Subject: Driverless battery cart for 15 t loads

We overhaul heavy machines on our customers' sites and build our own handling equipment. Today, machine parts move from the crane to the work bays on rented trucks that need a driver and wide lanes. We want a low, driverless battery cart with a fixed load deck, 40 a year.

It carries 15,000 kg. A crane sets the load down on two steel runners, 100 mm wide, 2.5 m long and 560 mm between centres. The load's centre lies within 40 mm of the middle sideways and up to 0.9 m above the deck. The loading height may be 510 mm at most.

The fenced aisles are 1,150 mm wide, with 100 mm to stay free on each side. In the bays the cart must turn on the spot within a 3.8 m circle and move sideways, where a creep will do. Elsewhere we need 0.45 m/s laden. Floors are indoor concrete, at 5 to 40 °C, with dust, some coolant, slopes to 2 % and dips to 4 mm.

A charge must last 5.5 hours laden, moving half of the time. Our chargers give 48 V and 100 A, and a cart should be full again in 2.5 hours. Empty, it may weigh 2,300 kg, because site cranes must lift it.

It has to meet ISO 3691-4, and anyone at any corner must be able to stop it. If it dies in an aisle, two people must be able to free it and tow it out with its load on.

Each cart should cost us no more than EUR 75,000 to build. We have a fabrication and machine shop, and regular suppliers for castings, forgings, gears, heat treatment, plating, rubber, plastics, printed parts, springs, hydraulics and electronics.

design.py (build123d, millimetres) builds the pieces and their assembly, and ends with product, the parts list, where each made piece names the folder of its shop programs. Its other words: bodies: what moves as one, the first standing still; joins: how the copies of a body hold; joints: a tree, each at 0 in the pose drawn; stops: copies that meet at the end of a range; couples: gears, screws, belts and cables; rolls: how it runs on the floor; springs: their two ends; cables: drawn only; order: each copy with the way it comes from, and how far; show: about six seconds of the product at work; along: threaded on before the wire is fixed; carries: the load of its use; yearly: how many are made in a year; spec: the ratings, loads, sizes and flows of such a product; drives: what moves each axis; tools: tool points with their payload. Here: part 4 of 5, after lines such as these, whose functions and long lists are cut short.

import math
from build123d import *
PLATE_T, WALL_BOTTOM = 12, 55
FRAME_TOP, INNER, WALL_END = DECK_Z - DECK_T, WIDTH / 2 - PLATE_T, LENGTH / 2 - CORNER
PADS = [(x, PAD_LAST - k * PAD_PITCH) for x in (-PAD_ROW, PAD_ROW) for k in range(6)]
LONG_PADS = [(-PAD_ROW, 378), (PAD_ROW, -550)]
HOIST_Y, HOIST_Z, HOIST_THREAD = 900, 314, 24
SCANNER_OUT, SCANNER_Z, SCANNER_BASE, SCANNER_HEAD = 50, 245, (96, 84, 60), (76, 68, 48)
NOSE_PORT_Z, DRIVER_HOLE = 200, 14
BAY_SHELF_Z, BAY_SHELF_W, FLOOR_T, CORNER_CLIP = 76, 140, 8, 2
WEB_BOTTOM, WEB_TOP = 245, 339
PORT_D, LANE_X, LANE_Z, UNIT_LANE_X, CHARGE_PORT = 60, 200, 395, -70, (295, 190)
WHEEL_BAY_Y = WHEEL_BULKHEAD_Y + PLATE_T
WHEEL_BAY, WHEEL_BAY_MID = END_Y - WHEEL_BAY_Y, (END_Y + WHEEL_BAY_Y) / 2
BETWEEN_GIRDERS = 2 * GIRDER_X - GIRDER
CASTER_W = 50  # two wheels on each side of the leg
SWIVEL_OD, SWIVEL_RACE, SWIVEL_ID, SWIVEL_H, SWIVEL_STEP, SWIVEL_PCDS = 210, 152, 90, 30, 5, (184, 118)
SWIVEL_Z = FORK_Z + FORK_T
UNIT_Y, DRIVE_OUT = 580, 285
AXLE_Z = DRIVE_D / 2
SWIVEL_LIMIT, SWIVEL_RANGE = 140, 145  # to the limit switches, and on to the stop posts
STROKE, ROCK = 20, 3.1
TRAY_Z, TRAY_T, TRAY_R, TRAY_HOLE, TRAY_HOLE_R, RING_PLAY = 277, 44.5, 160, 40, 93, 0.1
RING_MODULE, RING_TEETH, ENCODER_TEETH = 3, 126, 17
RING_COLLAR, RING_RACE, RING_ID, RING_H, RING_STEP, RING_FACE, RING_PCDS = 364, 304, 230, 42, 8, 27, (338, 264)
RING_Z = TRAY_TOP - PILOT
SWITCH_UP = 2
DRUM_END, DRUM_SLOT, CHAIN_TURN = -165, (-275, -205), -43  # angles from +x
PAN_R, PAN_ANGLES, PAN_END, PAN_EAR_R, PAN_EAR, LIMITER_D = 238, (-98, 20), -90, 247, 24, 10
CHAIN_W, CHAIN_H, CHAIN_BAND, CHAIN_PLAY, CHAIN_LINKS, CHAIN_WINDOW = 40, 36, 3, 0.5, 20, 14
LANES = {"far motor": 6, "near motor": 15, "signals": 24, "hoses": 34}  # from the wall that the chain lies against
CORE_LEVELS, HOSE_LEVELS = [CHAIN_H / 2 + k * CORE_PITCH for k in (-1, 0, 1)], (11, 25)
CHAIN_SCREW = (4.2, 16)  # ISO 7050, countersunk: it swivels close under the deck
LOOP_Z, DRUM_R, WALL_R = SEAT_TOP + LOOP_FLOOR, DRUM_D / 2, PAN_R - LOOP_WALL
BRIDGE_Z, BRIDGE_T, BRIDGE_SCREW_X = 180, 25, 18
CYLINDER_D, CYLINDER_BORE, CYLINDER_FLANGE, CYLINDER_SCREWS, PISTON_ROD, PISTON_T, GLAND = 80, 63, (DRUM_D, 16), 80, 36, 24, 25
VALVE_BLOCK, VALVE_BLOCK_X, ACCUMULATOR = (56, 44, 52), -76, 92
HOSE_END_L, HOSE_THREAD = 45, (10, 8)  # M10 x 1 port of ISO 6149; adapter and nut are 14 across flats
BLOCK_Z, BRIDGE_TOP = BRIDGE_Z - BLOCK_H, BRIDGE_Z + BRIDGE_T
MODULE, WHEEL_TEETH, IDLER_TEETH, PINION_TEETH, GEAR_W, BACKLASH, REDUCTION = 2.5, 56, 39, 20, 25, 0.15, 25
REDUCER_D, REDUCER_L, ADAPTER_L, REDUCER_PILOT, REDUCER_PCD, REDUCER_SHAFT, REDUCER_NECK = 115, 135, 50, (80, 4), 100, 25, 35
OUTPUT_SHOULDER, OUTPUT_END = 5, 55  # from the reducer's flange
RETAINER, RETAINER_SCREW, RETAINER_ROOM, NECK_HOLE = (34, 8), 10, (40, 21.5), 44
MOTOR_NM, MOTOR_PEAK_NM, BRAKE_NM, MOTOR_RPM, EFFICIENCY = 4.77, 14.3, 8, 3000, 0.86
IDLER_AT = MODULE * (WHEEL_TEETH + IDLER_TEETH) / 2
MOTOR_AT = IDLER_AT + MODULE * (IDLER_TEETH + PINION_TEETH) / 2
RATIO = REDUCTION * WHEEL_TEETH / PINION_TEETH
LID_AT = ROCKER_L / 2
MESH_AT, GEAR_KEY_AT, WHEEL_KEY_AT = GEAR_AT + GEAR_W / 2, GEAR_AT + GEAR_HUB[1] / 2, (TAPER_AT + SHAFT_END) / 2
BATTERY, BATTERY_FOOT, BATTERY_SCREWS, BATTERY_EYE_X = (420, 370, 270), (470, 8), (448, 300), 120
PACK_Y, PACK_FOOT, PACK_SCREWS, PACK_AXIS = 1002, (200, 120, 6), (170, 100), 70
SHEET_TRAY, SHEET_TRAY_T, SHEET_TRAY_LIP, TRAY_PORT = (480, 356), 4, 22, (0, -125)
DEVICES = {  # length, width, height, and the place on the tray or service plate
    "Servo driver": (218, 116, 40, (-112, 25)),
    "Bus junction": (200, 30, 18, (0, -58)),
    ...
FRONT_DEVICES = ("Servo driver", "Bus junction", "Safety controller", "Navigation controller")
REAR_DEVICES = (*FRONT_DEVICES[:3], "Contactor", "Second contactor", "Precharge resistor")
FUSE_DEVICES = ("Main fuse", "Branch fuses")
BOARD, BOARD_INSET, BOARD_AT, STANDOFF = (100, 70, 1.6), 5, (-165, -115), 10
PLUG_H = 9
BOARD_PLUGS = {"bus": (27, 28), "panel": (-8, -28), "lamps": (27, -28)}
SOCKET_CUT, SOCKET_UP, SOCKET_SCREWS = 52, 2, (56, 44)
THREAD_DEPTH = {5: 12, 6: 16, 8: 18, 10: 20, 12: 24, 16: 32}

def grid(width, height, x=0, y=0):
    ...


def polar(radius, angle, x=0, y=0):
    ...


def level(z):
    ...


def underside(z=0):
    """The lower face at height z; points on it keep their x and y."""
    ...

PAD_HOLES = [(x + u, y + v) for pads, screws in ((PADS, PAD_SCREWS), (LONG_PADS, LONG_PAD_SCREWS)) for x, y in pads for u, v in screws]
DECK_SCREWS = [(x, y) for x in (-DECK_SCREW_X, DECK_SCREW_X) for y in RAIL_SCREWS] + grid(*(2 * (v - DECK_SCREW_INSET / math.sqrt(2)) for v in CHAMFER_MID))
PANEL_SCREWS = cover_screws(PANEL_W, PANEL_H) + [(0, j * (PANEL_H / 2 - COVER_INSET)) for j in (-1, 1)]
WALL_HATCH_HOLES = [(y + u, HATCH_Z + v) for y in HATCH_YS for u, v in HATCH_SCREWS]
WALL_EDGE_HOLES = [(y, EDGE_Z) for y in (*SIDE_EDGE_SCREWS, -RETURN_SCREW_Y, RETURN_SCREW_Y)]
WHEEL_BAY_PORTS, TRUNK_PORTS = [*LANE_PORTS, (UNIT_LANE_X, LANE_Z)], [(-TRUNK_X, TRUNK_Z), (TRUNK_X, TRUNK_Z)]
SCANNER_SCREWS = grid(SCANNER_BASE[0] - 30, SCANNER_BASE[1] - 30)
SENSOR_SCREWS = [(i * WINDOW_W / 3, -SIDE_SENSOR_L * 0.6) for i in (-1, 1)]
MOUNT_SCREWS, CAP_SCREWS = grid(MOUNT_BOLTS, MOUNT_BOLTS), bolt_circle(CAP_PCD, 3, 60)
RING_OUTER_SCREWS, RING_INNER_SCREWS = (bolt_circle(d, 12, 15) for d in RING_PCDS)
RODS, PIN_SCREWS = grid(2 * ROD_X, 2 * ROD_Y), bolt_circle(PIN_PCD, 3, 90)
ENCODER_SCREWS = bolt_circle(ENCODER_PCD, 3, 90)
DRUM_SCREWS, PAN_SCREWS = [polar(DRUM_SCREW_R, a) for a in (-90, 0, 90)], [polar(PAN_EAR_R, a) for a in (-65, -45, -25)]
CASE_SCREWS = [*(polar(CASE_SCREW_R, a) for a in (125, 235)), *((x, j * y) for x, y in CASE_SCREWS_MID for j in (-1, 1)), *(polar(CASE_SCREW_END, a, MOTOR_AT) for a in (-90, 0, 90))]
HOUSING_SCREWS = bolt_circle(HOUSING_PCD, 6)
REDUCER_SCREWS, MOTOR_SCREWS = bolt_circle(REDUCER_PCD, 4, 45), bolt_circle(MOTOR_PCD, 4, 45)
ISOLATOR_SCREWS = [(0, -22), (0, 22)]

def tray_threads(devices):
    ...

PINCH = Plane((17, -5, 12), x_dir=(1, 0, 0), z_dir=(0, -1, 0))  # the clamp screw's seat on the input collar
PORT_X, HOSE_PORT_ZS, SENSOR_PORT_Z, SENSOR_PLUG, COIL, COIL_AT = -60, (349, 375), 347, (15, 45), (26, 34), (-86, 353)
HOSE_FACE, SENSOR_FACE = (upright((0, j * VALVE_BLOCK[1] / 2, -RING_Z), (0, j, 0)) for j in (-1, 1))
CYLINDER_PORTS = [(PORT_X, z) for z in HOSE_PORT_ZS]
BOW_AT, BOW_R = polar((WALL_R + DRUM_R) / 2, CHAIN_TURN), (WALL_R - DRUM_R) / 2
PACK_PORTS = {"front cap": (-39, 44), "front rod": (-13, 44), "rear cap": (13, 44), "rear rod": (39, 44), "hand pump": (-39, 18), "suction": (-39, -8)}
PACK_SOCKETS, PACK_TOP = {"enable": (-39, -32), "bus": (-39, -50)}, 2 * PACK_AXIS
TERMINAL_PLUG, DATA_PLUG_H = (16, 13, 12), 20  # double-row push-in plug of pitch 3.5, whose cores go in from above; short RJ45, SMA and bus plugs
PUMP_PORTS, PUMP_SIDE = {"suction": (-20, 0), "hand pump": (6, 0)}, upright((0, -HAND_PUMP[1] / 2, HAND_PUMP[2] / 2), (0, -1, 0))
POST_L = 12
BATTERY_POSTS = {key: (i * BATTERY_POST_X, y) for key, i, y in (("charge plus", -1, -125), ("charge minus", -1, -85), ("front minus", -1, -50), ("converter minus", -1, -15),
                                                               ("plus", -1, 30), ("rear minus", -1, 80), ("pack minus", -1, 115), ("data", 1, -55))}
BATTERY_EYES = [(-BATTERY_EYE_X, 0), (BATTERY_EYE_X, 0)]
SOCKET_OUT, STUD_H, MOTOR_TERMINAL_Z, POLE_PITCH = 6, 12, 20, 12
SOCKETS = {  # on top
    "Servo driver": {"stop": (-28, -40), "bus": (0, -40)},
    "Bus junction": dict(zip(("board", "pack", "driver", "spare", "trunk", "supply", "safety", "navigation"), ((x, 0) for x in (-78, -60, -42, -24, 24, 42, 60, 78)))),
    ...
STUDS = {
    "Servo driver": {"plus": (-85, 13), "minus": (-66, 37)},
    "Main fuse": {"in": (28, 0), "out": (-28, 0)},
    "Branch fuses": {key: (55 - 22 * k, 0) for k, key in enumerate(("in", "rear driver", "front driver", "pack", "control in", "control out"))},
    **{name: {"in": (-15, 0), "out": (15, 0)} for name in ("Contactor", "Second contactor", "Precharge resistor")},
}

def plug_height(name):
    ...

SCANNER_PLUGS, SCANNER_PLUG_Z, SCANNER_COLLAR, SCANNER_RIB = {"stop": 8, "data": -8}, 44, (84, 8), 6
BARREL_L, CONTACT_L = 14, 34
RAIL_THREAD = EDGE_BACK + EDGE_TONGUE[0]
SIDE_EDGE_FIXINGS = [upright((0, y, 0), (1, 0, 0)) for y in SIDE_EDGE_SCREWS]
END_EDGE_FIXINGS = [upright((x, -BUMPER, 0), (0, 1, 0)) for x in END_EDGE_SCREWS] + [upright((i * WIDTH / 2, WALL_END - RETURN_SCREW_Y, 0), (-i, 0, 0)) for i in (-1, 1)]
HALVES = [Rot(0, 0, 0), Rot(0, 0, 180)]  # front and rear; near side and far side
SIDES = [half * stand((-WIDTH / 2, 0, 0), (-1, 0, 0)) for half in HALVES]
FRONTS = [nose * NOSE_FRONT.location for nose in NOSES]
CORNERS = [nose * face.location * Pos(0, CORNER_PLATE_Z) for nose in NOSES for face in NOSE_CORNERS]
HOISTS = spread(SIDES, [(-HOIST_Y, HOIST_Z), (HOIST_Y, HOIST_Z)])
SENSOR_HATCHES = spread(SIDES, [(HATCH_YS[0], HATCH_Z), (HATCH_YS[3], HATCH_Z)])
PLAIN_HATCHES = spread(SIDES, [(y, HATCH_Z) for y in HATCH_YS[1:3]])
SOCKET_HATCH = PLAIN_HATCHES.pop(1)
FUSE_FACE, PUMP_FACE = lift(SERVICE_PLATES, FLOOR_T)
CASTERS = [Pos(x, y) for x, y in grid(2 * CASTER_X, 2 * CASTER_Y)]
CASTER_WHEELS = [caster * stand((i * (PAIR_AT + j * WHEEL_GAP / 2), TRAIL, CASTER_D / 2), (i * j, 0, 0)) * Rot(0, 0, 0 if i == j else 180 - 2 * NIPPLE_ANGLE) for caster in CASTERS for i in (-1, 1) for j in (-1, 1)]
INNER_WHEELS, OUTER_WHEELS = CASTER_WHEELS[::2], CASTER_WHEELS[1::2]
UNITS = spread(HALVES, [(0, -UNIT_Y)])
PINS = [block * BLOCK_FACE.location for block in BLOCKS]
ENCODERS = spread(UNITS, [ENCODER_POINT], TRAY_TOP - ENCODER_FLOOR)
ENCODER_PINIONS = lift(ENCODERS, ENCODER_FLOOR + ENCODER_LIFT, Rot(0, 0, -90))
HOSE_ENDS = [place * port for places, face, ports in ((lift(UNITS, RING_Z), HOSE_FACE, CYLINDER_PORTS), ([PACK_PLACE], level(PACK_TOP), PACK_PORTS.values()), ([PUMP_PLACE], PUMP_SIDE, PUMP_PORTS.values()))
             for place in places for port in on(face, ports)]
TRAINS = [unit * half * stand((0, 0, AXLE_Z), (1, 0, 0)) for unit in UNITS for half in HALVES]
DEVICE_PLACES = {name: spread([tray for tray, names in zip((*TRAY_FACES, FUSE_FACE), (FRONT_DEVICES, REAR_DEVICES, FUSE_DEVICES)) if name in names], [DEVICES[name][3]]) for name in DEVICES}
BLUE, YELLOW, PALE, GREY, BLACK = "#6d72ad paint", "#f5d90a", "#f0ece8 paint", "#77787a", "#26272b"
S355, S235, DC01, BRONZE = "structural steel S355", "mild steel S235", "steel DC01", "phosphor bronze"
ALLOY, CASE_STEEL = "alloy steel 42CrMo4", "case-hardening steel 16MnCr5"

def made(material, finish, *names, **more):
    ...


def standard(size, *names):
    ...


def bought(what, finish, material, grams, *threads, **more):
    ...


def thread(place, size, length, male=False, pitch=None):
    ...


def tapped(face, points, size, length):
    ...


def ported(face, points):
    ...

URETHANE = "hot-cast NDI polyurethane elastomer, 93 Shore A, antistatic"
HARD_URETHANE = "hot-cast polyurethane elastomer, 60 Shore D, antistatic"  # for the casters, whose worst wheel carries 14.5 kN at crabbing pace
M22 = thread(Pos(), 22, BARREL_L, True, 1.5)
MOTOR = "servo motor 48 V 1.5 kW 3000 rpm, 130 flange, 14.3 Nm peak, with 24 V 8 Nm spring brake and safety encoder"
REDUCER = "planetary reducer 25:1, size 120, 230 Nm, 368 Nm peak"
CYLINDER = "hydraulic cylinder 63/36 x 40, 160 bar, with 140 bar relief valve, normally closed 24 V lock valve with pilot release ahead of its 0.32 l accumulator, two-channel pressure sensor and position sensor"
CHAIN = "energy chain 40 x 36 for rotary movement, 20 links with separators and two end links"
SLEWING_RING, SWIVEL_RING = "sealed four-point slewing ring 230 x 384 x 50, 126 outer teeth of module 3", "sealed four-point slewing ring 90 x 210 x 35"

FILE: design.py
HUB_BEARING, ENCODER = "sealed double-row angular contact bearing 50 x 90 x 30.2 with grease groove and holes", "absolute multiturn safety shaft encoder 58 mm, CANopen Safety, 24 V"
SCANNER, TOUCHSCREEN, HOIST = "safety laser scanner 270 deg with Ethernet scan data, 24 V 4 W", "touchscreen 4.3 inch, 24 V 4 W", "swivel hoist ring M24 with long link, 4 t"
SIDE_EDGE, END_EDGE = "safety contact edge 28 x 26 on its rail, straight", "safety contact edge 28 x 26 on its rail, wrap-around"
RED_BUTTON, GREEN_BUTTON = "lit push button 22 mm, red, 24 V", "lit push button 22 mm, green, 24 V"

PIECES = {
    **made(S355, BLUE, "Side wall", "Arch rim", "Side sill", "End sill", "Hoist boss", "Deck rail", "Girder", "Battery floor", "Battery bulkhead", "Bay shelf", "Wheel bulkhead", "End bulkhead", "Seat web", "Caster seat", "Drive seat", "Service plate", "Deck lug", "Deck"),
    **made(S235, BLUE, "Nose band", "Nose soffit", "Nose ledge", "Nose wall", "Bumper shelf", "Bumper skirt"),
    **made(DC01, BLUE, "Hatch", "Sensor hatch", "Socket hatch", "Sensor bracket", "Control panel", "Rear panel", "Corner plate", "Screen box"),
    **made(S355, "#a8a59d paint", "Load pad", "Long pad"),
    **made("aluminium 5052-H32", "#d5d0c8 paint", "Number plate", "Number frame"),
    **made(S235, "zinc steel", "Scanner bracket", "Front tray", "Rear tray"),
    **made("FR4", "green plastic", "Output board"),
    **made(S355, "dark grey paint", "Caster mount", "Fork plate", "Fork leg", "Caster axle", "Swivel tray", "Carrier bridge", "Carrier block", "Rocker", "Gear cover", "Gear case"),
    **made("steel C45", PALE, "Caster hub", "Axle cap"),
    **made(ALLOY, PALE, "Drive hub"),
    **made("steel C45", "zinc steel", "Wheel spacer", "Stop post", "Stop block", "Rod washer", "Pinion retainer", "Wheel washer"),
    **made("rubber", YELLOW + " rubber", "Caster tread", compound=HARD_URETHANE),
    **made("rubber", YELLOW + " rubber", "Drive tread", compound=URETHANE),  # cured on the grit-blasted and primed rims
    **made(ALLOY, "blackened steel", "Wheel shaft"),
    **made(ALLOY, "chrome", "Guide rod", "Rocker pin"),
    **made(CASE_STEEL, "steel", "Wheel gear", "Idler", "Pinion", "Idler pin"),
    **made(BRONZE, "bronze", "Thrust washer"),
    **made("aluminium 6061-T6", "aluminium", "Encoder pinion"),
    **made("spring steel", "blackened steel", "Wheel spring"),
    **made("PA12", "light grey plastic", "Cable drum", "Cable pan"),
    **made("steel C45", "dark grey paint", "Bearing housing"),
    **made(DC01, "steel", "Bearing shim"),
    **standard("ISO10642 M8x30", "Deck screw"), **standard("ISO10642 M8x20", "Pad screw", "Washer screw"), **standard("ISO10642 M10x35", "Retainer screw"),
    **standard("ISO10642 M6x25", "Cap screw"), **standard("ISO10642 M6x20", "Pin screw"), **standard("ISO10642 M4x16", "Encoder screw"),
    **standard("ISO7380 M5x10", "Hatch screw", "Isolator screw"), **standard("ISO7380 M5x8", "Panel screw", "Corner screw"), **standard("ISO7380 M5x12", "Scanner screw"),
    **standard("ISO7380 M4x6", "Socket screw"), **standard("ISO7380 M3x6", "Number screw"),
    **standard("ISO4762 M3x6", "Board screw"), **standard("ISO4762 M4x8", "Device screw", "Sensor screw"), **standard("ISO4762 M4x12", "Fuse screw"), **standard("ISO4762 M4x16", "Bracket screw"), **standard("ISO4762 M5x16", "Clamp screw"),
    **standard("ISO4762 M5x50", "Cable clamp screw"),
    **standard("ISO4762 M6x12", "Skirt screw"), **standard("ISO4762 M6x16", "Tray screw", "Junction screw"), **standard("ISO4762 M6x20", "Edge screw", "Pan screw", "Drum screw"),
    **standard("ISO4762 M8x16", "Battery screw", "Pack screw", "Pump screw"), **standard("ISO4762 M8x30", "Gauge screw", "Motor screw"), **standard("ISO4762 M8x65", "Case screw"),
    **standard("ISO4762 M10x30", "Housing screw", "Reducer screw", "Cylinder screw"), **standard("ISO4762 M10x35", "Swivel screw", "Fork screw"), **standard("ISO4762 M10x40", "Stop screw"),
    **standard("ISO4762 M12x30", "Piston screw", "Bridge screw", "Cover screw"), **standard("ISO4762 M12x35", "Seat screw"),
    **standard("ISO4762 M12x60", "Ring screw", "Post screw"), **standard("ISO4762 M16x40", "Wheel screw", "Mount screw"),
    **standard("ISO4026 M4x8", "Pinion set screw"), **standard("ISO4026 M6x6", "Grease plug"), **standard("ISO2338 10x28", "Cover dowel"), **standard("ISO2338 8x24", "Case dowel"), **standard("STANDOFF M3x10", "Standoff"),
    **standard("ORING 95x2.5", "O-ring"),
    "Gear key": bought("parallel key DIN 6885 A 12 x 8 x 63", "steel", "steel", 45),
    "Wheel key": bought("parallel key DIN 6885 A 12 x 8 x 40", "steel", "steel", 28),
    "Circlip": bought("circlip DIN 472 90 x 3", "blackened steel", "spring steel", 31, flexible=True),
    **dict.fromkeys(("Pan limiter", "Drum limiter"), bought("split compression limiter for M6, 10 x 8", "zinc steel", "steel", 3)),
    "Grease nipple": bought("grease nipple DIN 71412 A M6", "zinc steel", "steel", 4, thread(Pos(), 6, 6, True)),
    "Hub bearing inner": bought(HUB_BEARING, "steel", "steel", 320), "Hub bearing outer": bought(HUB_BEARING, "steel", "steel", 360),
    "Inner cup": bought("taper roller bearing 30208", "steel", "steel", 140), "Inner cone": bought("taper roller bearing 30208", "steel", "steel", 280),
    "Outer cup": bought("taper roller bearing 30209", "steel", "steel", 150), "Outer cone": bought("taper roller bearing 30209", "steel", "steel", 325),
    "Needle bearing": bought("needle bearing NK 30/20 with machined ring", "steel", "steel", 61), "Pinion bearing": bought("drawn cup needle bearing HK4012", "steel", "steel", 30),
    "Lip seal": bought("radial shaft seal 45 x 62 x 8", "black rubber", "rubber NBR", 16),
    "Guide sleeve": bought("self-lubricating bronze bush with graphite plugs, JDB 40 x 50 x 50", "bronze", "bronze", 250),
    "Rocker bush": bought("self-lubricating flanged bronze bush with graphite plugs, JFB 35 x 45 x 40", "bronze", "bronze", 225),
    "Rod wiper": bought("metal-cased rod wiper 40 x 50 x 4", "black rubber", "rubber NBR", 6),
    "Swivel outer ring": bought(SWIVEL_RING, "steel", "steel", 3700), "Swivel inner ring": bought(SWIVEL_RING, "steel", "steel", 2600),
    "Slewing ring outer": bought(SLEWING_RING, "steel", "steel", 11700, *tapped(level(RING_H), RING_OUTER_SCREWS, 12, THREAD_DEPTH[12] + 6)),
    "Slewing ring inner": bought(SLEWING_RING, "steel", "steel", 9400),
    "Cylinder": bought(CYLINDER, "#b3261e paint", "steel", 6500, *tapped(level(CYLINDER_FLANGE[1]), DRUM_SCREWS, 6, CYLINDER_FLANGE[1]), *ported(HOSE_FACE, CYLINDER_PORTS)),
    "Piston rod": bought(CYLINDER, "chrome", "steel", 1100, *tapped(underside(), [(0, 0)], 12, THREAD_DEPTH[12])),
    "Hose end": bought("crimped hose end DN3 with swivel nut and straight adapter M10 x 1, 400 bar", "zinc steel", "steel", 40, thread(Pos(), *HOSE_THREAD, True, 1)),
    "Energy chain": bought(CHAIN, "black plastic", "PA6", 300), "Chain end": bought(CHAIN, "black plastic", "PA6", 6),
    "Chain screw": bought("countersunk tapping screw ISO 7050 ST4.2 x 16", "zinc steel", "steel", 1.5, thread(Pos(), *CHAIN_SCREW, True, -1.4)),
    "Cable clamp": bought("split cable clamp with rubber inserts for four cables of 7", "black plastic", "PA6", 25),

    "Reducer": bought(REDUCER, "aluminium", "steel", 6000, *tapped(level(0), REDUCER_SCREWS, 10, THREAD_DEPTH[10]), *tapped(underside(-REDUCER_L), MOTOR_SCREWS, 8, THREAD_DEPTH[8] + 2)),
    "Reducer output": bought(REDUCER, "steel", "steel", 2100, *tapped(level(OUTPUT_END), [(0, 0)], RETAINER_SCREW, THREAD_DEPTH[RETAINER_SCREW])),
    "Reducer input": bought(REDUCER, "steel", "steel", 620, *tapped(PINCH.offset(-5.75), [(0, 0)], 5, 13)),
    "Motor stator": bought(MOTOR, "black paint", "aluminium", 5900), "Motor rotor": bought(MOTOR, "steel", "steel", 2400),
    "Motor brake": bought(MOTOR, "steel", "steel", 1700), "Motor encoder": bought(MOTOR, "black plastic", "aluminium", 200),
    "Swivel encoder": bought(ENCODER, "aluminium", "aluminium", 350, *tapped(level(0), ENCODER_SCREWS, 4, 10)), "Encoder shaft": bought(ENCODER, "steel", "stainless steel", 30),
    "Proximity switch": bought("inductive proximity switch M12, 4 mm, 24 V", "chrome", "brass", 25, thread(Pos(0, 0, TRAY_T + SWITCH_UP), 12, TRAY_T + SWITCH_UP, True, 1)),
    "Sensor junction": bought("sensor terminal box with six membrane entries, 24 V", "#e0a010 plastic", "PBT", 70),
    "Power pack": bought("hydraulic power pack 48 V 1.2 kW, 4 l/min, with motor relay, 1.5 l tank, 140 bar relief valve, a pressure and float valve for each cylinder and its own CAN valve driver with safe enable", "dark grey paint", "steel", 13000, *ported(level(PACK_TOP), PACK_PORTS.values())),
    "Hand pump": bought("hydraulic hand pump 12 cm3 a stroke, 200 bar, with release valve and loose lever", "#b3261e paint", "steel", 1600, *ported(PUMP_SIDE, PUMP_PORTS.values())),
    "Load sensor": bought("two-channel bolt-on strain sensor PL d, 24 V, 2 x 4 to 20 mA", "steel", "stainless steel", 160),
    "Battery eye": bought("eyebolt DIN 580 M10", "zinc steel", "steel", 110, thread(Pos(), 10, 17, True)),
    "Battery": bought("LiFePO4 battery pack 48 V 200 Ah with BMS protection, thermistors, fuse and switched charge port", "#2f6f4f paint", "steel", 95000, *tapped(level(BATTERY[2]), BATTERY_EYES, 10, THREAD_DEPTH[10])),
    "Servo driver": bought("two-channel servo driver 18 to 70 V, 60 A a channel and 120 A peak, CAN, STO, SS1, safely limited speed, two brake outputs, screw terminals", "black paint", "aluminium", 1300),
    "Navigation controller": bought("mobile robot controller with laser navigation, Ethernet and radio, 24 V 15 W", "aluminium", "aluminium", 800),
    "Safety controller": bought("safety controller PL d with safe analogue inputs and push-in terminal plugs, 24 V 5 W", YELLOW + " plastic", "PC", 250),
    "Converter": bought("DC converter 48 V to 24 V 20 A with fused output", "aluminium", "aluminium", 1500),
    "Main fuse": bought("fuse 200 A 80 V in its holder", "black plastic", "PBT", 140),
    "Branch fuses": bought("fuse block 80 V: 100 A, 100 A and 30 A on one busbar, and 15 A apart", "black plastic", "PBT", 320),
    "Contactor": bought("DC contactor 200 A, 24 V coil", "light grey plastic", "PBT", 420),
    "Precharge resistor": bought("precharge resistor 47 ohm 50 W", "brass", "aluminium", 40),
    "Bus junction": bought("fused distribution box for 24 V and bus, eight terminal plugs", "#e0a010 plastic", "PBT", 190),
    "Grommet": bought("cable grommet 60 for 12 mm plate", "black rubber", "rubber EPDM", 9),
    "Tray grommet": bought("cable grommet 60 for 4 mm sheet", "black rubber", "rubber EPDM", 5),
    "Scanner": bought(SCANNER, GREY + " paint", "aluminium", 600, *tapped(underside(), SCANNER_SCREWS, 5, 10)), "Scanner head": bought(SCANNER, "#e01010 plastic", "PC", 70),
    "Side sensor": bought("safety area sensor PL d with two OSSD outputs and brass inserts, 24 V 2 W", "#9a9a9a plastic", "ABS", 130, *tapped(underside(), SENSOR_SCREWS, 4, 8)),
    "Charge socket": bought("charge socket 48 V 120 A with flap and brass inserts", "#ffa540 plastic", "PA6", 260, *tapped(underside(), grid(*SOCKET_SCREWS), 4, 5.5)),
    "Touchscreen": bought(TOUCHSCREEN, "#626262 plastic", "ABS", 230), "Screen glass": bought(TOUCHSCREEN, "#cfe3f7 plastic", "glass", 15),
    "Screen clip": bought("panel clamp clip for the touchscreen", "zinc steel", "steel", 6),
    "Red button": bought(RED_BUTTON, "chrome", "zinc", 40, M22), "Red lens": bought(RED_BUTTON, "#f0103c plastic", "PC", 3),
    "Green button": bought(GREEN_BUTTON, "chrome", "zinc", 40, M22), "Green lens": bought(GREEN_BUTTON, "#10d010 plastic", "PC", 3),
    "Mode switch": bought("selector switch 22 mm, 24 V", "#8c8c88 plastic", "PA6", 35, M22),
    "Stop guard": bought("guard for a 22 mm emergency stop", "#f4ee3c plastic", "PA6", 18),
    "Emergency stop": bought("latching emergency stop button 22 mm, two break contacts", "#f04848 plastic", "PA6", 45, M22),
    "Corner lamp": bought("LED signal lamp 22 mm, cyan, 24 V 1 W", "#50e8e8 plastic", "PC", 35, M22),
    "Sounder": bought("panel sounder 22 mm, 24 V 1 W", "black plastic", "ABS", 35, M22),
    "Isolator": bought("battery isolator switch 48 V 200 A with brass inserts", "#c0281e plastic", "PA6", 220, thread(Pos(0, 0, BARREL_L), 22, BARREL_L, True, 1.5), *tapped(level(0), ISOLATOR_SCREWS, 5, 10)),
    "Antenna": bought("dual-band puck antenna", "black plastic", "ASA", 70, M22),
    "Panel nut": bought("panel nut M22 x 1.5", "black plastic", "PA6", 2, thread(Pos(0, 0, 5), 22, 5, False, 1.5)),
    "Hoist point": bought(HOIST, "#d01010 paint", "steel", 850, thread(Pos(), HOIST_THREAD, 36, True)), "Hoist link": bought(HOIST, "#d01010 paint", "steel", 470),
    "Side edge rail": bought(SIDE_EDGE, "#30334a paint", "aluminium", 1160, *(thread(face.location, 6, RAIL_THREAD) for face in SIDE_EDGE_FIXINGS)),
    "Side edge": bought(SIDE_EDGE, GREY + " rubber", "rubber EPDM", 750),
    "End edge rail": bought(END_EDGE, "#30334a paint", "aluminium", 590, *(thread(face.location, 6, RAIL_THREAD) for face in END_EDGE_FIXINGS)),
    "End edge": bought(END_EDGE, GREY + " rubber", "rubber EPDM", 390),
}


def each(k, *items):
    """The copies in the k-th of several like assemblies; an item is a piece's name, or (name, count in each)."""
    pairs = [(item, 1) if isinstance(item, str) else item for item in items]
    return [f"{name}-{k * count + n + 1}" for name, count in pairs for n in range(count)]


def one(k, name):
    return f"{name}-{k + 1}"


def way(place, direction=(0, 0, 1)):
    return [round(v, 6) + 0 for v in (place * Pos(direction)).position - place.position]


def put(copies, direction=None, travel=60, **more):
    return {"put": [copies] if isinstance(copies, str) else copies, **({"from": direction, "travel": travel} if direction else {}), **more}


def group(name, *steps):
    return {"group": name, "steps": list(steps)}


def hinge(name, base, moves, place, axis, **more):
    return {"name": name, "type": "hinge", "on": base, "moves": moves, "at": list(place.position), "axis": axis, **more}


UP, DOWN, ACROSS, INWARD = [0, 0, 1], [0, 0, -1], [1, 0, 0], (0, 0, -1)
ENDS = ("front", "rear")
DRIVE_NAMES = [f"{ENDS[t // 2]} {'left' if way(train)[0] > 0 else 'right'}" for t, train in enumerate(TRAINS)]
CASTER_NAMES = [f"{end} {side} caster" for end in ENDS for side in ("right", "left")]
bodies, joins, joints, stops, couples, springs, drives, wheels, order = {"frame": []}, [], [], [], [], [], [], [], []

# Every screw of casters, drive units, safety edges and hoist rings is set with threadlocker; the gear cases are packed with grease and closed metal to metal on anaerobic sealant, their cover screws and dowels too.
for k, side in enumerate(SIDES):
    wall = one(k, "Side wall")
    fittings = each(k, ("Arch rim", 2), ("Hoist boss", 2), "Deck rail")
    order.append(group(f"side {k + 1}", put(wall), put(fittings, way(side, INWARD))))
    joins += [[name, wall, "weld"] for name in fittings + ["Battery floor-1"] + each(0, ("Battery bulkhead", 2), ("Bay shelf", 2), ("Wheel bulkhead", 2), ("End bulkhead", 2))]
    joins += [[name, one(k, "Girder"), "weld"] for name in each(0, ("Battery bulkhead", 2), ("Wheel bulkhead", 2), ("End bulkhead", 2), ("Drive seat", 2)) + [one(k, "Service plate")]]
order += [put("Battery floor-1"), put(each(0, ("Battery bulkhead", 2)), UP, 100), put(each(0, ("Girder", 2)), UP, 120), put(each(0, ("Drive seat", 2)), UP, 100),
          put(each(0, ("Wheel bulkhead", 2)), DOWN, 400), put(each(0, ("Bay shelf", 2)), DOWN), put(each(0, ("Service plate", 2)), DOWN)]
for k, front in enumerate(FRONTS):
    cross, end = each(k, "Wheel bulkhead", "End bulkhead")
    order += [put(end, way(front)), put(each(k, ("Seat web", 2)), UP, 220)]
    joins += [["Battery floor-1", one(k, "Battery bulkhead"), "weld"], [one(k, "Bay shelf"), cross, "weld"]]
    for s, (web, seat) in enumerate(zip(each(k, ("Seat web", 2)), each(k, ("Caster seat", 2)))):
        order.append(put(seat, way(SIDES[s]), 320))
        joins += [[web, cross, "weld"], [web, end, "weld"], *([seat, name, "weld"] for name in (web, cross, end, one(s, "Side wall")))]
order += [put(f"@side {k + 1}", way(side), 100) for k, side in enumerate(SIDES)] + [put(each(0, ("Side sill", 2), ("End sill", 2)), DOWN)]
joins += [[*each(k, sill, plate), "weld"] for k in (0, 1) for sill, plate in (("Side sill", "Side wall"), ("End sill", "End bulkhead"))]
for k, front in enumerate(FRONTS):
    band, soffit, ledge, wall, shelf, skirt, end = each(k, "Nose band", "Nose soffit", "Nose ledge", "Nose wall", "Bumper shelf", "Bumper skirt", "End bulkhead")
    order += [group(f"{ENDS[k]} brow", put(band), put(soffit, DOWN), put(each(k, ("Deck lug", 2)), UP)), put(f"@{ENDS[k]} brow", way(front), 140),
              group(f"{ENDS[k]} nose", put(wall), put(ledge, UP), put(shelf, DOWN), put(skirt, DOWN)), put(f"@{ENDS[k]} nose", way(front), 140)]
    joins += [[a, b, "weld"] for a, b in ((soffit, band), (ledge, wall), (shelf, wall), (skirt, shelf), *((lug, band) for lug in each(k, ("Deck lug", 2))), *((name, end) for name in (soffit, ledge, shelf)))]
    joins += [[name, side, "weld"] for name in (band, wall) for side in each(0, ("Side wall", 2))]  # V seams, closed at the root

# Safety edges, grommets and scanners go on while the bays are open.
for k, (side, front) in enumerate(zip(SIDES, FRONTS)):
    order += [put(each(k, "Side edge rail", "Side edge"), way(side)), put(each(k, "End edge rail", "End edge"), way(front), 260)]
for k, (side, front) in enumerate(zip(SIDES, FRONTS)):
    order += [*(put(name, path=[[200 * v for v in way(side, INWARD)], [0, 0, -100 if y else 400]]) for name, (y, _) in zip(each(k, ("Edge screw", len(WALL_EDGE_HOLES))), WALL_EDGE_HOLES)), put(each(k, ("Skirt screw", 3)), way(front, INWARD), 20)]
    order += [group(f"{ENDS[k]} scanner", put(one(k, "Scanner bracket")), put(each(k, "Scanner", "Scanner head"), UP), put(each(k, ("Scanner screw", 4)), DOWN, 20)),
              put(f"@{ENDS[k]} scanner", path=[[0, 0, -118], [200 * v for v in way(front)]]), put(each(k, ("Bracket screw", 2)), way(front, INWARD), 25)]
GROMMET_PLATES = [(name, k) for name, ports in (("Battery bulkhead", TRUNK_PORTS), ("Wheel bulkhead", WHEEL_BAY_PORTS)) for k in (0, 1) for _ in ports] + [("End bulkhead", 0), ("End bulkhead", 1), ("Battery bulkhead", 0)]
for n, (name, k) in enumerate(GROMMET_PLATES):
    order.append(put(one(n, "Grommet"), way(FRONTS[k]), 20))
    joins.append([one(n, "Grommet"), one(k, name), "snap"])

# Casters. Laden, each of the sixteen wheels carries 6.7 kN, and the long frame twists enough to keep all four casters down. They stand as near the walls as their sweep allows,
# so the load is centred within 100 mm (11.9 kN on the worst wheel, 14.5 at crabbing pace), and within 50 mm if its centre is 0.4 to 1 m above the pads; the load sensors check the offset.
# Crosswise the casters bear 175 from the middle. At the 30 bar of crabbing they keep 136 kN and right the cart with 23.8 kNm, against 21.9 from offset, sideways stop and 3 % of slope together.
for c, (name, caster) in enumerate(zip(CASTER_NAMES, CASTERS)):
    caps, cap_screws, spacers = each(c, ("Axle cap", 2)), each(c, ("Cap screw", 6)), each(c, ("Wheel spacer", 2))
    bodies[name] = each(c, "Swivel inner ring", ("Fork screw", 6), "Fork plate", "Fork leg", "Caster axle", ("Hub bearing inner", 4)) + spacers + caps + cap_screws
    joints.append(hinge(name, "frame", name, caster * Pos(0, 0, SWIVEL_Z + SWIVEL_H / 2), UP))
    joins += [[one(c, "Fork leg"), one(c, "Fork plate"), "weld"], [one(c, "Caster axle"), one(c, "Fork leg"), "weld"]]
    steps = [put(one(c, "Caster mount")), put(each(c, "Swivel outer ring", "Swivel inner ring"), DOWN), put(each(c, ("Swivel screw", 6)), DOWN),
             put(f"@{name} fork", DOWN), put(each(c, ("Fork screw", 6)), UP)]
    order.append(group(f"{name} fork", put(one(c, "Fork leg")), put(one(c, "Caster axle"), ACROSS, 140), put(one(c, "Fork plate"), UP)))
    for s, pair in enumerate((2 * c, 2 * c + 1)):
        out, twins = way(OUTER_WHEELS[pair]), [f"{name} wheel {2 * s + n}" for n in (1, 2)]
        for w, wheel, greaser in zip((2 * pair, 2 * pair + 1), twins, each(pair, "Grease plug", "Grease nipple")):  # an inner wheel is greased before it goes on
            hub, tyre, inner, outer, clip = each(w, "Caster hub", "Caster tread", "Hub bearing inner", "Hub bearing outer", "Circlip")
            face, back = way(CASTER_WHEELS[w]), way(CASTER_WHEELS[w], INWARD)
            bodies[wheel] = [hub, tyre, outer, clip, greaser]
            joints.append(hinge(wheel, name, wheel, CASTER_WHEELS[w] * Pos(0, 0, CASTER_W / 2), ACROSS))
            wheels.append([wheel, tyre])
            joins += [[tyre, hub, "overmould"], [outer, hub, "press"]]
            order.append(group(wheel, put(hub), put(tyre, in_place="poured"), put([outer, inner], back), put(clip, back, 20), put(greaser, face, 15)))
        steps += [put(f"@{twins[0]}", out, 100), put(spacers[s], out), put(f"@{twins[1]}", out), put(caps[s], out, 20), put(cap_screws[3 * s:3 * s + 3], out, 30)]
    order += [group(name, *steps), put(f"@{name}", DOWN, 300)]
    order += [put(bolt, path=[[0, 0, -44], [math.copysign(20, x), 0, 0], [0, 0, -280]]) for bolt, (x, _) in zip(each(c, ("Mount screw", 4)), MOUNT_SCREWS)]

# Drive units. Four springs press each unit down with 4 kN whatever the oil does. The empty cart rides on them alone: the pack's valves float, with both sides of each piston open to the tank.
# Laden, the cylinder adds what the safety controllers work out from the casters' load sensors: 77 bar to travel and to swing the casters across, 30 to crab, 95 to swing them into a spin,
# and less as soon as the two casters of one side bear under 8 kN. The accumulator (charged to 25 bar) follows 5 mm of floor within a quarter of the force.
# The lock valve lies between piston and accumulator, and shuts without current. At every stop, loss of power or burst hose the unit stands as a rigid leg with no gas behind it:
# it keeps its grip (0.2 m to stop; friction 0.1 holds 3 %), takes a third of a load that is set down, and can't jack the cart up when one is lifted off. The scanners' fields allow 1 m, as for springs alone down 3 %.
# The hand pump's pressure opens the lock valves and raises both units, brakes and all, for towing by the hoist rings.
# On a level floor a rocker can only rock once its unit is raised. The taper bearings come apart: their cups are pressed into cover and housing, and their cones onto the shaft, each on the bench.
SWING_BAR, RELIEF_BAR, PISTON_AREA = 95, 140, math.pi * CYLINDER_BORE ** 2 / 4
for u, (end, unit) in enumerate(zip(ENDS, UNITS)):
    swivel, suspension, rocker, sender = (f"{end} {part}" for part in ("swivel", "suspension", "rocker", "encoder"))
    bodies[swivel] = each(u, "Slewing ring inner", ("Ring screw", 12), "Swivel tray", ("Stop post", 2), ("Post screw", 2), ("Proximity switch", 3), "Sensor junction", ("Junction screw", 2), "Swivel encoder", ("Encoder screw", 3),
                          ("Guide rod", 4), ("Rod washer", 4), ("Washer screw", 4), ("Wheel spring", 4), "Cylinder", ("Cylinder screw", 4), "Cable drum", ("Drum limiter", 3), ("Drum screw", 3),
                          ("Hose end", 2), ("Cable clamp", 2), ("Cable clamp screw", 4)) + each(2 * u + 1, "Chain end", "Chain screw")
    upper_wipers = each(len(UNITS) + u, ("Rod wiper", 4))
    bodies[sender] = each(u, "Encoder shaft", "Encoder pinion", "Pinion set screw")
    bodies[suspension] = each(u, "Piston rod", "Piston screw", "Carrier bridge", ("Bridge screw", 4), ("Carrier block", 2), ("Guide sleeve", 8), ("Rod wiper", 4), ("Rocker pin", 2), ("Pin screw", 6)) + upper_wipers
    bodies[rocker] = each(u, "Rocker", ("Rocker bush", 2))
    joints += [hinge(swivel, "frame", swivel, unit * Pos(0, 0, RING_Z + RING_H / 2), UP, range=[-SWIVEL_RANGE, SWIVEL_RANGE]),
               hinge(sender, swivel, sender, ENCODERS[u], UP),
               {"name": suspension, "type": "slide", "on": swivel, "moves": suspension, "at": list((unit * Pos(0, 0, BRIDGE_Z)).position), "axis": UP, "range": [-STROKE, STROKE]},
               hinge(rocker, suspension, rocker, unit * Pos(0, 0, AXLE_Z), [0, 1, 0], range=[-ROCK, ROCK], after={suspension: 0.75 * STROKE}, holds_by="load")]
    stops += [{"joint": swivel, "at": sign * SWIVEL_RANGE, "between": [post, one(u, "Stop block")]} for sign, post in zip((-1, 1), each(u, ("Stop post", 2)))]
    stops += [{"joint": rocker, "at": sign * ROCK, "between": each(u, "Rocker", "Carrier bridge")} for sign in (-1, 1)]
    couples.append({"follows": sender, "drive": swivel, "ratio": RING_TEETH / ENCODER_TEETH, "between": each(u, "Encoder pinion", "Slewing ring outer")})
    drives.append({"joint": suspension, "by": each(u, "Cylinder", "Piston rod"), "rated": round(SWING_BAR * PISTON_AREA / 10, -2), "peak": round(RELIEF_BAR * PISTON_AREA / 10, -2), "speed": 10, "brake": True})  # the brake is the cylinder's lock valve
    springs += [{"copy": name, "from": [swivel, list((unit * Pos(x, y, TRAY_Z)).position)], "to": [suspension, list((unit * Pos(x, y, BRIDGE_TOP)).position)]} for name, (x, y) in zip(each(u, ("Wheel spring", 4)), RODS)]
    joins += [[rod, one(u, "Swivel tray"), "press"] for rod in each(u, ("Guide rod", 4))]
    for kind in ("drum", "pan"):
        guide, limiters = one(u, f"Cable {kind}"), each(u, (f"{kind.title()} limiter", 3))
        joins += [[limiter, guide, "press"] for limiter in limiters]
        order.append(group(f"{end} {kind}", put(guide), put(limiters, UP, 80)))
    for b in (2 * u, 2 * u + 1):
        sleeves, wipers = each(b, ("Guide sleeve", 4)), each(b, ("Rod wiper", 2))
        joins += [[name, one(b, "Carrier block"), "press"] for name in sleeves + wipers] + [[one(b, "Rocker bush"), one(u, "Rocker"), "press"]]
        order.append(group(f"block {b + 1}", put(one(b, "Carrier block")), put(sleeves[:2], DOWN), put(sleeves[2:], UP), put(wipers, DOWN, 20)))
    joins += [[name, one(u, "Carrier bridge"), "press"] for name in upper_wipers]
    order.append(group(suspension, put(one(u, "Carrier bridge")), put(upper_wipers, DOWN, 30), put(f"@block {2 * u + 1}", DOWN), put(f"@block {2 * u + 2}", DOWN), put(each(u, ("Bridge screw", 4)), UP)))
    order.append(group(rocker, put(one(u, "Rocker")), *(put(one(b, "Rocker bush"), way(PINS[b])) for b in (2 * u, 2 * u + 1))))
    order.append(group(f"{end} cylinder", put(each(u, "Cylinder", "Piston rod")), put(each(u, ("Hose end", 2)), way(HOSE_ENDS[2 * u]), 20)))
    steps = [put(one(u, "Swivel tray")), put(each(u, ("Guide rod", 4)), UP, 280), put(each(u, "Swivel encoder", "Encoder shaft"), DOWN, 80), put(each(u, ("Encoder screw", 3)), UP),
             put(each(u, "Slewing ring outer", "Slewing ring inner"), UP), put(each(u, ("Ring screw", 12)), UP, 80), put(each(u, ("Stop post", 2)), UP), put(each(u, ("Post screw", 2)), DOWN),
             put(each(u, ("Proximity switch", 3)), DOWN), put(one(u, "Sensor junction"), DOWN), put(each(u, ("Junction screw", 2)), DOWN), put(each(u, ("Cable clamp", 2)), DOWN), put(each(u, ("Cable clamp screw", 4)), DOWN),
             put(one(u, "Encoder pinion"), UP), put(one(u, "Pinion set screw"), way(ENCODER_PINIONS[u], (1, 0, 0)), 20),
             put(f"@{end} cylinder", UP, 180), put(each(u, ("Cylinder screw", 4)), UP, 40), put(f"@{end} drum", UP, 110), put(each(u, ("Drum screw", 3)), UP, 100), put(each(u, ("Wheel spring", 4)), DOWN, 230),
             put(f"@{suspension}", DOWN, 170), put(one(u, "Piston screw"), DOWN, 40), put(each(u, ("Rod washer", 4)), DOWN, 20), put(each(u, ("Washer screw", 4)), DOWN, 30), put(f"@{rocker}", DOWN, 140)]
    for b in (2 * u, 2 * u + 1):
        steps += [put(one(b, "Rocker pin"), way(PINS[b]), 110), put(each(b, ("Pin screw", 3)), way(PINS[b]), 30)]
    for t in (2 * u, 2 * u + 1):
        name, train = DRIVE_NAMES[t], TRAINS[t]
        wheel, idler, pinion, rotor = (f"{name} {part}" for part in ("wheel", "idler", "pinion", "rotor"))
        out, back, radial = way(train), way(train, INWARD), way(train, (1, 0, 0))
        thrust = each(t, ("Thrust washer", 2))
        bodies[rocker] += thrust + each(t, ("Cover dowel", 2), "Gear cover", ("Cover screw", 4), ("Case dowel", 2), "Gear case", ("Case screw", len(CASE_SCREWS)), "Inner cup", "Idler pin", "Pinion bearing",
                                        "Bearing shim", "Bearing housing", "O-ring", ("Housing screw", len(HOUSING_SCREWS)), "Outer cup", "Lip seal",
                                        "Reducer", ("Reducer screw", 4), "Motor stator", "Motor brake", "Motor encoder", ("Motor screw", 4))
        bodies[wheel] = each(t, "Wheel shaft", "Inner cone", "Outer cone", "Gear key", "Wheel key", "Wheel gear", "Drive hub", "Drive tread", "Wheel washer", "Wheel screw")
        bodies[idler], bodies[rotor] = each(t, "Idler", "Needle bearing"), each(t, "Motor rotor", "Reducer input", "Clamp screw")
        bodies[pinion] = each(t, "Reducer output", "Pinion", "Pinion retainer", "Retainer screw")
        joints += [hinge(body, rocker, body, train * Pos(x, 0, z), ACROSS) for body, x, z in ((wheel, 0, MESH_AT), (idler, IDLER_AT, MESH_AT), (pinion, MOTOR_AT, LID_AT), (rotor, MOTOR_AT, LID_AT - REDUCER_L))]
        couples += [{"follows": idler, "drive": wheel, "ratio": -WHEEL_TEETH / IDLER_TEETH, "between": each(t, "Idler", "Wheel gear")},
                    {"follows": pinion, "drive": idler, "ratio": -IDLER_TEETH / PINION_TEETH, "between": each(t, "Pinion", "Idler")},
                    {"follows": rotor, "drive": pinion, "ratio": REDUCTION, "between": each(t, "Reducer input", "Reducer output"), "unit": True}]
        drives.append({"joint": wheel, "by": each(t, "Motor stator", "Motor rotor"), "rated": int(MOTOR_NM * RATIO * EFFICIENCY), "peak": int(MOTOR_PEAK_NM * RATIO * EFFICIENCY), "speed": 6 * MOTOR_RPM / RATIO, "brake": True})
        wheels.append([wheel, one(t, "Drive tread")])
        joins += [[*each(t, a, b), how] for a, b, how in (("Drive tread", "Drive hub", "overmould"), ("Inner cone", "Wheel shaft", "press"), ("Outer cone", "Wheel shaft", "press"), ("Inner cup", "Gear cover", "press"), ("Outer cup", "Bearing housing", "press"),
                                                          ("Lip seal", "Bearing housing", "press"), ("O-ring", "Bearing housing", "snap"), ("Pinion bearing", "Gear case", "press"), ("Needle bearing", "Idler", "press"), ("Wheel gear", "Wheel shaft", "press"), ("Reducer input", "Motor rotor", "clamp"))]
        joins += [[dowel, one(t, "Gear cover"), "press"] for dowel in each(t, ("Cover dowel", 2), ("Case dowel", 2))]
        order += [group(f"{name} cover", put(one(t, "Gear cover")), put(one(t, "Inner cup"), out), put(each(t, ("Case dowel", 2)), out), put(each(t, ("Cover dowel", 2)), back, 30),
                        put(each(t, "Reducer", "Reducer output", "Reducer input"), back, 70), put(each(t, ("Reducer screw", 4)), out)),
                  group(f"{name} shaft", put(one(t, "Wheel shaft")), put(one(t, "Gear key"), radial, 20), put(one(t, "Wheel gear"), back, 100), put(one(t, "Inner cone"), back), put(one(t, "Outer cone"), out, 110)),
                  group(f"{name} case", put(one(t, "Gear case")), put(one(t, "Pinion bearing"), back)),
                  group(f"{name} housing", put(one(t, "Bearing housing")), put(one(t, "Lip seal"), back, 70), put(one(t, "Outer cup"), back, 70), put(one(t, "O-ring"), back, 20)),
                  group(idler, put(one(t, "Idler")), put(one(t, "Needle bearing"), out)),
                  group(wheel, put(one(t, "Drive hub")), put(one(t, "Drive tread"), in_place="poured"))]
        steps += [put(f"@{name} cover", out, 260), put(each(t, ("Cover screw", 4)), out), put(f"@{name} shaft", out),
                  put(one(t, "Idler pin"), out), put(thrust[0], out), put(f"@{idler}", out), put(thrust[1], out), put(one(t, "Pinion"), out, 80), put(one(t, "Pinion retainer"), out), put(one(t, "Retainer screw"), out),
                  put(f"@{name} case", out, 180), put(each(t, ("Case screw", len(CASE_SCREWS))), out, 80),
                  put(one(t, "Bearing shim"), out, 120), put(f"@{name} housing", out, 130), put(each(t, ("Housing screw", len(HOUSING_SCREWS))), out, 40),
                  put(one(t, "Wheel key"), radial, 20), put(f"@{wheel}", out, 110), put(one(t, "Wheel washer"), out), put(one(t, "Wheel screw"), out),
                  put(each(t, "Motor stator", "Motor rotor", "Motor brake", "Motor encoder"), back, 260), put(each(t, ("Motor screw", 4)), back, 40), put(one(t, "Clamp screw"), DOWN, 80)]
    order += [group(f"{end} unit", *steps), put(one(u, "Stop block"), DOWN), put(each(u, ("Stop screw", 2)), UP), put(f"@{end} unit", DOWN, 400), put(each(u, ("Seat screw", 12)), UP),
              put(f"@{end} pan", UP), put(each(u, ("Pan screw", 3)), UP), put(each(u, "Energy chain", ("Chain end", 2)), UP), put(each(u, ("Chain screw", 2)), UP, 20)]

# Supply, controls and covers
PACK_ENDS, PUMP_ENDS = each(0, ("Hose end", len(HOSE_ENDS)))[2 * len(UNITS):-2], each(0, ("Hose end", len(HOSE_ENDS)))[-2:]
order += [group("power pack", put("Power pack-1"), put(PACK_ENDS, UP, 20)), put("@power pack", UP, 380), put("Converter-1", UP, 380), put(each(0, ("Pack screw", 8)), UP, 20), put(each(0, ("Load sensor", 4)), UP, 140), put(each(0, ("Gauge screw", 8)), UP, 40),
          group("battery", put("Battery-1"), put(each(0, ("Battery eye", 2)), UP, 20)), put("@battery", UP, 400), put(each(0, ("Battery screw", 4)), UP, 20),
          group("hand pump", put("Hand pump-1"), put(PUMP_ENDS, way(HOSE_ENDS[-1]), 20)), put("@hand pump", DOWN, 250), put(each(0, *FUSE_DEVICES), DOWN, 250), put(each(0, ("Fuse screw", 4)), way(FUSE_FACE), 20), put(each(0, ("Pump screw", 2)), way(PUMP_FACE), 20)]
TRAY_UNITS = (each(0, *FRONT_DEVICES), each(1, *FRONT_DEVICES[:3]) + each(0, ("Contactor", 2), "Precharge resistor"))
DEVICE_SCREWS = each(0, ("Device screw", len(tray_threads(FRONT_DEVICES + REAR_DEVICES))))
for k, screws in enumerate((DEVICE_SCREWS[:len(tray_threads(FRONT_DEVICES))], DEVICE_SCREWS[len(tray_threads(FRONT_DEVICES)):])):
    tray = f"{ENDS[k].title()} tray-1"
    joins += [[name, tray, "press"] for name in each(k, ("Standoff", 4))] + [[one(k, "Tray grommet"), tray, "snap"]]
    order += [group(f"{ENDS[k]} tray", put(tray), put(each(k, ("Standoff", 4)), DOWN, 20), put(one(k, "Tray grommet"), UP, 20), put(TRAY_UNITS[k], UP), put(screws, UP, 20), put(one(k, "Output board"), UP, 20), put(each(k, ("Board screw", 4)), UP, 20)),
              put(f"@{ENDS[k]} tray", UP, 120), put(each(k, ("Tray screw", 4)), UP, 30)]
NUTS, OUT, IN = each(0, ("Panel nut", 17)), [way(front) for front in FRONTS], [way(front, INWARD) for front in FRONTS]
joins += [["Screen box-1", "Control panel-1", "weld"], ["Screen clip-1", "Touchscreen-1", "clamp"], ["Screen clip-2", "Touchscreen-1", "clamp"]]
order += [group("front panel", put("Control panel-1"), put("Screen box-1", IN[0]), put(["Touchscreen-1", "Screen glass-1"], OUT[0], 70), put("Screen clip-1", UP, 20), put("Screen clip-2", DOWN, 20),
                *(put(each(k, f"{colour} button", f"{colour} lens"), OUT[0]) for colour in ("Red", "Green") for k in (0, 1)), put(["Mode switch-1", "Stop guard-5"], OUT[0]), put("Emergency stop-5", OUT[0], 80), put(NUTS[:6], IN[0], 40)),
          group("rear panel", put("Rear panel-1"), put(["Sounder-1", "Antenna-1"], OUT[1]), put(NUTS[6:8], IN[1], 40), put("Isolator-1", IN[1]), put(NUTS[16], OUT[1], 40), put(each(0, ("Isolator screw", 2)), OUT[1], 20))]
for k, end in enumerate(ENDS):
    order += [put(f"@{end} panel", OUT[k], 80), put(each(k, ("Panel screw", len(PANEL_SCREWS))), OUT[k], 20), put(one(k, "Number plate"), OUT[k], 20), put(one(k, "Number frame"), OUT[k], 20), put(each(k, ("Number screw", 4)), OUT[k], 20)]
for k, corner in enumerate(CORNERS):
    order += [group(f"corner {k + 1}", put(one(k, "Corner plate")), put(each(k, "Stop guard", "Corner lamp"), way(corner)), put(one(k, "Emergency stop"), way(corner), 80), put([NUTS[8 + k], NUTS[12 + k]], way(corner, INWARD), 40)),
              put(f"@corner {k + 1}", way(corner)), put(each(k, ("Corner screw", 4)), way(corner), 20)]
for k, hatch in enumerate(SENSOR_HATCHES):
    joins.append([*each(k, "Sensor bracket", "Sensor hatch"), "weld"])  # spot welds
    order += [group(f"hatch {k + 1}", put(one(k, "Sensor hatch")), put(one(k, "Sensor bracket"), way(hatch, INWARD)), put(one(k, "Side sensor"), way(hatch, INWARD)), put(each(k, ("Sensor screw", 2)), DOWN, 15)), put(f"@hatch {k + 1}", way(hatch))]
order += [group("charge hatch", put("Socket hatch-1"), put("Charge socket-1", way(SOCKET_HATCH)), put(each(0, ("Socket screw", 4)), way(SOCKET_HATCH, INWARD), 15)), put("@charge hatch", way(SOCKET_HATCH))]
order += [put(one(k, "Hatch"), way(hatch), 20) for k, hatch in enumerate(PLAIN_HATCHES)] + [put(each(k, ("Hatch screw", len(WALL_HATCH_HOLES))), way(side), 20) for k, side in enumerate(SIDES)]
order += [put(each(k, "Hoist point", "Hoist link"), way(hoist)) for k, hoist in enumerate(HOISTS)]
# Fuses and hand pump lie behind the rear sensor hatches. For the battery and the trays the deck is lifted off by four M8 eyebolts in the pads' threads; motors, wheels and casters are changed from below.
PAD_NAMES = each(0, ("Load pad", len(PADS)), ("Long pad", len(LONG_PADS)))
order += [put("Deck-1", UP), put(each(0, ("Deck screw", len(DECK_SCREWS))), UP, 40), put(PAD_NAMES, UP, 20), put(each(0, ("Pad screw", len(PAD_HOLES))), UP, 30)]

# ================================================================ cables and hoses
# 48 V: battery, 200 Ah > fuse, 200 A > isolator > two contactors in series, the second bridged by the precharge resistor > branch fuses (all 35 mm2)
#       > each servo driver (16 mm2, 100 A) and the power pack (4 mm2, 30 A); each has its own return to the battery. The charge socket goes to the battery's charge port (35 mm2, 100 A).
# 24 V: converter, fed from ahead of the contactors (16 mm2) through the 15 A fuse (4 mm2) > its 20 A fuse > 2 x 4 mm2 > front bus junction > trunk, 2 x 2.5 mm2 on 10 A > rear bus junction.
#       Each bus cable carries 24 V on a 6 A fuse, CAN and RS-485 to a driver, a safety controller, an output board, the power pack's valve driver or the navigation controller.
# Motor: a channel of the driver at its end, by three shielded single cores of 6 mm2 (38 A, 114 A for 3 s). Its brake (1 A) and encoder share a fourth cable. All are of chain grade, for 7.5 diameters.
# Swivel encoder, three proximity switches, and the cylinder's lock valve (0.8 A) and pressure and position sensors: the unit's sensor junction, and on to the safety controller at its end.
# Load sensors: both channels of each, 4 to 20 mA, to the safety controller at their end, which sets and checks the pressure. A broken lead, channels that differ or a caster over its limit is a stop.
# Scanner, side sensors, contact edges and the loop of emergency stops: the safety controller at their end. A two-channel link joins both controllers, so that any stop
#       ramps both drivers down (SS1: 1 m/s2 lengthwise, 0.25 sideways), then cuts their STO inputs, drops both contactors, and applies all four brakes; lock valves and pack's valves shut at once.
#       They hold the drivers to 0.1 m/s while a unit stands more than 30 degrees across, and once the casters have swung, allow that only at 30 bar or less.
# Corner lamps, buttons and sounder: the output board at their end. Screen, antenna, battery data and both scanners' Ethernet scan data: the navigation controller.
# Points are given from the floor under the middle of an electrics tray, y toward the frame's middle.
BEND, COIL_BEND = 3.2, 4.2  # radii, in diameters
POWER, FEED, TRUNK, BUS, WIRE, LEAD = 12, 9, 9, 6, 5, 4  # diameters
BULKHEAD = WHEEL_BAY_MID - WHEEL_BAY_Y
BEFORE, BEYOND = BULKHEAD - 12, BULKHEAD + PLATE_T + 12
cables = []


def rounded(corners, radius):
    """The points and directions of a way with rounded corners."""
    corners = [Vector(corner) for corner in corners]
    ways = [(b - a).normalized() for a, b in zip(corners, corners[1:])]
    points = [(corners[0], ways[0])]
    for corner, into, out in zip(corners[1:], ways, ways[1:]):
        setback = radius * math.tan(math.radians(into.get_angle(out) / 2))
        points += [(corner - into * setback, into), (corner + out * setback, out)] if setback > 0.1 else []
    return points + [(corners[-1], ways[-1])]


def clipped(diameter, *corners):
    return rounded(corners, BEND * diameter)


def coiled(diameter, radius, *corners):
    """A way round a unit's axis; its corners are (angle, height)."""
    flat, points = rounded([(radius * math.radians(angle), 0, z) for angle, z in corners], COIL_BEND * diameter), []
    for (a, into), (b, out) in zip(flat, flat[1:]):
        steps = math.ceil(abs(b.X - a.X) / radius / math.radians(30)) if (into - out).length < 1e-6 else 1
        points += [(a + (b - a) * (k / steps), into) for k in range(steps)] or [(a, into)]
    turns = [(math.degrees(point.X / radius), point.Z, direction) for point, direction in points + flat[-1:]]
    return [(unit_at(*polar(radius, angle), z), Vector(*polar(direction.X, angle + 90), direction.Z)) for angle, z, direction in turns]


def cable(end, diameter, colour, *runs):
    """A run is a body and the points at which the cable lies on it; between two runs the cable hangs free."""
    place = HALVES[end] * Pos(0, -WHEEL_BAY_MID)
    through = [[body, [round(v, 2) + 0 for v in (place * Pos(point)).position], way(place, direction)] for body, points in runs for point, direction in points]
    cables.append({"d": diameter, "finish": f"{colour} rubber", "through": [a for a, b in zip(through, [*through[1:], None]) if not b or math.dist(a[1], b[1]) > 0.5]})


def fixed(end, diameter, colour, *corners):
    cable(end, diameter, colour, ("frame", clipped(diameter, *corners)))


def nose(x, y, z):
    return Vector(x, y + WHEEL_BAY_MID - WALL_END, z)


def middle(x, y, z):
    return Vector(x, y + WHEEL_BAY_MID, z)


def unit_at(x, y, z, turn=1):
    return middle(turn * x, turn * y - UNIT_Y, z)


def far(*points):
    """Points that are given from the other end's tray."""
    return [Vector(-x, 2 * WHEEL_BAY_MID - y, z) for x, y, z in points]


def at_rear(place):
    return far(middle(*place.position))[0]


def on_device(name, point, up):
    *_, height, (x, y) = DEVICES[name]
    return Vector(x + point[0], y + point[1], WEB_TOP + SHEET_TRAY_T + height + up)

def socket(name, key):
    return on_device(name, SOCKETS[name][key], plug_height(name))


def stud(name, key, side):
    """Where a lug leaves a stud toward that side."""
    return on_device(name, STUDS[name][key], STUD_H - 5) + Vector(side).normalized() * 6


def fuse(name, key, side):
    """The same for a fuse on the service plate."""
    return at_rear(DEVICE_PLACES[name][0] * Pos(*STUDS[name][key], DEVICES[name][2] + STUD_H - 5)) + Vector(side) * 6


def plug(key):
    return Vector(BOARD_AT) + Vector(*BOARD_PLUGS[key], WEB_TOP + STANDOFF + BOARD[2] + PLUG_H)


def rise(point, z):
    return [point, Vector(point.X, point.Y, z)]


def drop(point, z):
    return rise(point, z)[::-1]


def post(key, x, z):
    """From a battery post, down between battery and girder and out to the way at x and z; given from the front."""
    (post_x, y), top = BATTERY_POSTS[key], WALL_BOTTOM + FLOOR_T + BATTERY[2] + POST_L - 5
    side = math.copysign(1, post_x)
    return [middle(post_x + 7 * side, y, top), middle(side * (BATTERY[0] / 2 + 16), y, top), middle(side * (BETWEEN_GIRDERS / 2 - 2), y, z), middle(x, y + math.copysign(40, y), z)]


def climb(x, z, y, port_x, port_z, knee=None):
    """From a way under a girder inward at y, up to a port in the wheel bulkhead and through it."""
    return [(x, y, z), (port_x, y, knee or z), (port_x, y, port_z), (port_x, BEFORE - 10, port_z)]


def riser(x, y, z):
    """From a nose through the ports in end bulkhead and tray, so far off their middles, and up to z."""
    return [nose(x, -10, NOSE_PORT_Z - y), (x, TRAY_PORT[1] + y, NOSE_PORT_Z - y), (x, TRAY_PORT[1] + y, z)]


def behind(fitting, up, length=18):
    """Straight out of the back of a fitting on the front nose, so far above its middle."""
    return [middle(*(fitting * Pos(0, up, -CONTACT_L - out)).position) for out in (0, length)]


def scanner(key, y, z):
    """From a scanner through the end bulkhead's window, and up through the tray's port to z."""
    start = nose(SCANNER_PLUGS[key], SCANNER_BASE[1] / 2 + 6 - SCANNER_OUT, SCANNER_Z + SCANNER_PLUG_Z)
    return [start, (start.X, TRAY_PORT[1] + y, start.Z), (start.X, TRAY_PORT[1] + y, z)]


def pack_port(key):
    (x, y), height = (PACK_PORTS[key], HOSE_END_L) if key in PACK_PORTS else (PACK_SOCKETS[key], TERMINAL_PLUG[2])
    return middle(x, y - PACK_Y, PACK_Z + PACK_TOP + height)


TO_MIDDLE, TO_NOSE, LEFTWARD, RIGHTWARD = (0, 1, 0), (0, -1, 0), (-1, 0, 0), (1, 0, 0)
(DRIVER, JUNCTION_BOX, SAFETY, NAVIGATION), (MAIN_FUSE, FUSES) = FRONT_DEVICES, FUSE_DEVICES
FRONT, REAR, TWIN, PACK_Z = 0, 1, 3.5, BAY_SHELF_Z + PLATE_T

OUT_OF_TRAY, DIVE_AT, DIVE = TRAY_Z + 9, -230, 36  # beyond the chain's end the lines dive under the drum's floor, at this angle and by so much
STAGGER = math.tan(math.radians(22.5))  # lines that lie one above the other keep their distance down a slope of 45 degrees


def loop(end, diameter, colour, lane, height, lead, inside, *runs):
    """`lead` brings it to the pan; `inside` is its way on the swivel, from the chain's end on."""
    gap, z, (x, y, _) = LANES[lane], LOOP_Z + height, lead[-1]
    outer = WALL_R - gap
    back = [(unit_at(*polar(BOW_R - gap, CHAIN_TURN + a, *BOW_AT), z), Vector(polar(1, CHAIN_TURN + a + 90))) for a in range(30, 180, 30)]
    entry = clipped(diameter, *lead, (x, y + 60, z), unit_at(x, -outer, z), unit_at(*polar(outer, PAN_END), z))
    cable(end, diameter, colour, ("frame", entry + coiled(diameter, outer, (PAN_END, z), (CHAIN_TURN, z)) + back), (f"{ENDS[end]} swivel", coiled(diameter, DRUM_R + gap, (CHAIN_TURN, z), (DRUM_END, z)) + inside), *runs)


def slope(radius, angle, z, fall):
    """The two corners of a slope of 45 degrees round the axis, from that angle on."""
    return [(angle, z), (angle - math.degrees(fall / radius), z - fall)]


def dive(radius, height, fall=DIVE):
    return [(DRUM_END, LOOP_Z + height), *slope(radius, DIVE_AT - math.degrees(STAGGER * (height - CORE_LEVELS[0]) / radius), LOOP_Z + height, fall)]


def plunge(radius, angle, z, fall, bottom=OUT_OF_TRAY):
    """Down a slope that ends at that angle, and on through the tray."""
    return [*slope(radius, angle + math.degrees(fall / radius), z, fall), (angle, bottom)]


def at_port(diameter, side, z):
    """Where a line leaves the hoses' lane for a fitting on that side of the valve block: the angle, and its points from there on."""
    bend, lane = BEND * diameter + 0.5, DRUM_R + LANES["hoses"]
    y = side * math.sqrt((lane - bend) ** 2 - (PORT_X + bend) ** 2)
    return math.degrees(math.atan2(y, PORT_X + bend)) - 360, [(unit_at(PORT_X, v, z), Vector(0, -side)) for v in (y, side * (VALVE_BLOCK[1] / 2 + HOSE_END_L))]


def through_port(x, height):
    """Through the unit's port in the wheel bulkhead, so far off its middle, in the order of the chain's levels."""
    return [(UNIT_LANE_X + x, y, LANE_Z + height - CHAIN_H / 2) for y in (BEFORE - 16, BEYOND + 20)]


def from_driver(u):
    start = on_device(DRIVER, (u, DEVICES[DRIVER][1] / 2 + TERMINAL_PLUG[2]), MOTOR_TERMINAL_Z - DEVICES[DRIVER][2])
    return [start, start + Vector(0, 14)]


CORE_R, SIGNAL_R, HOSE_R = (DRUM_R + LANES[lane] for lane in ("near motor", "signals", "hoses"))
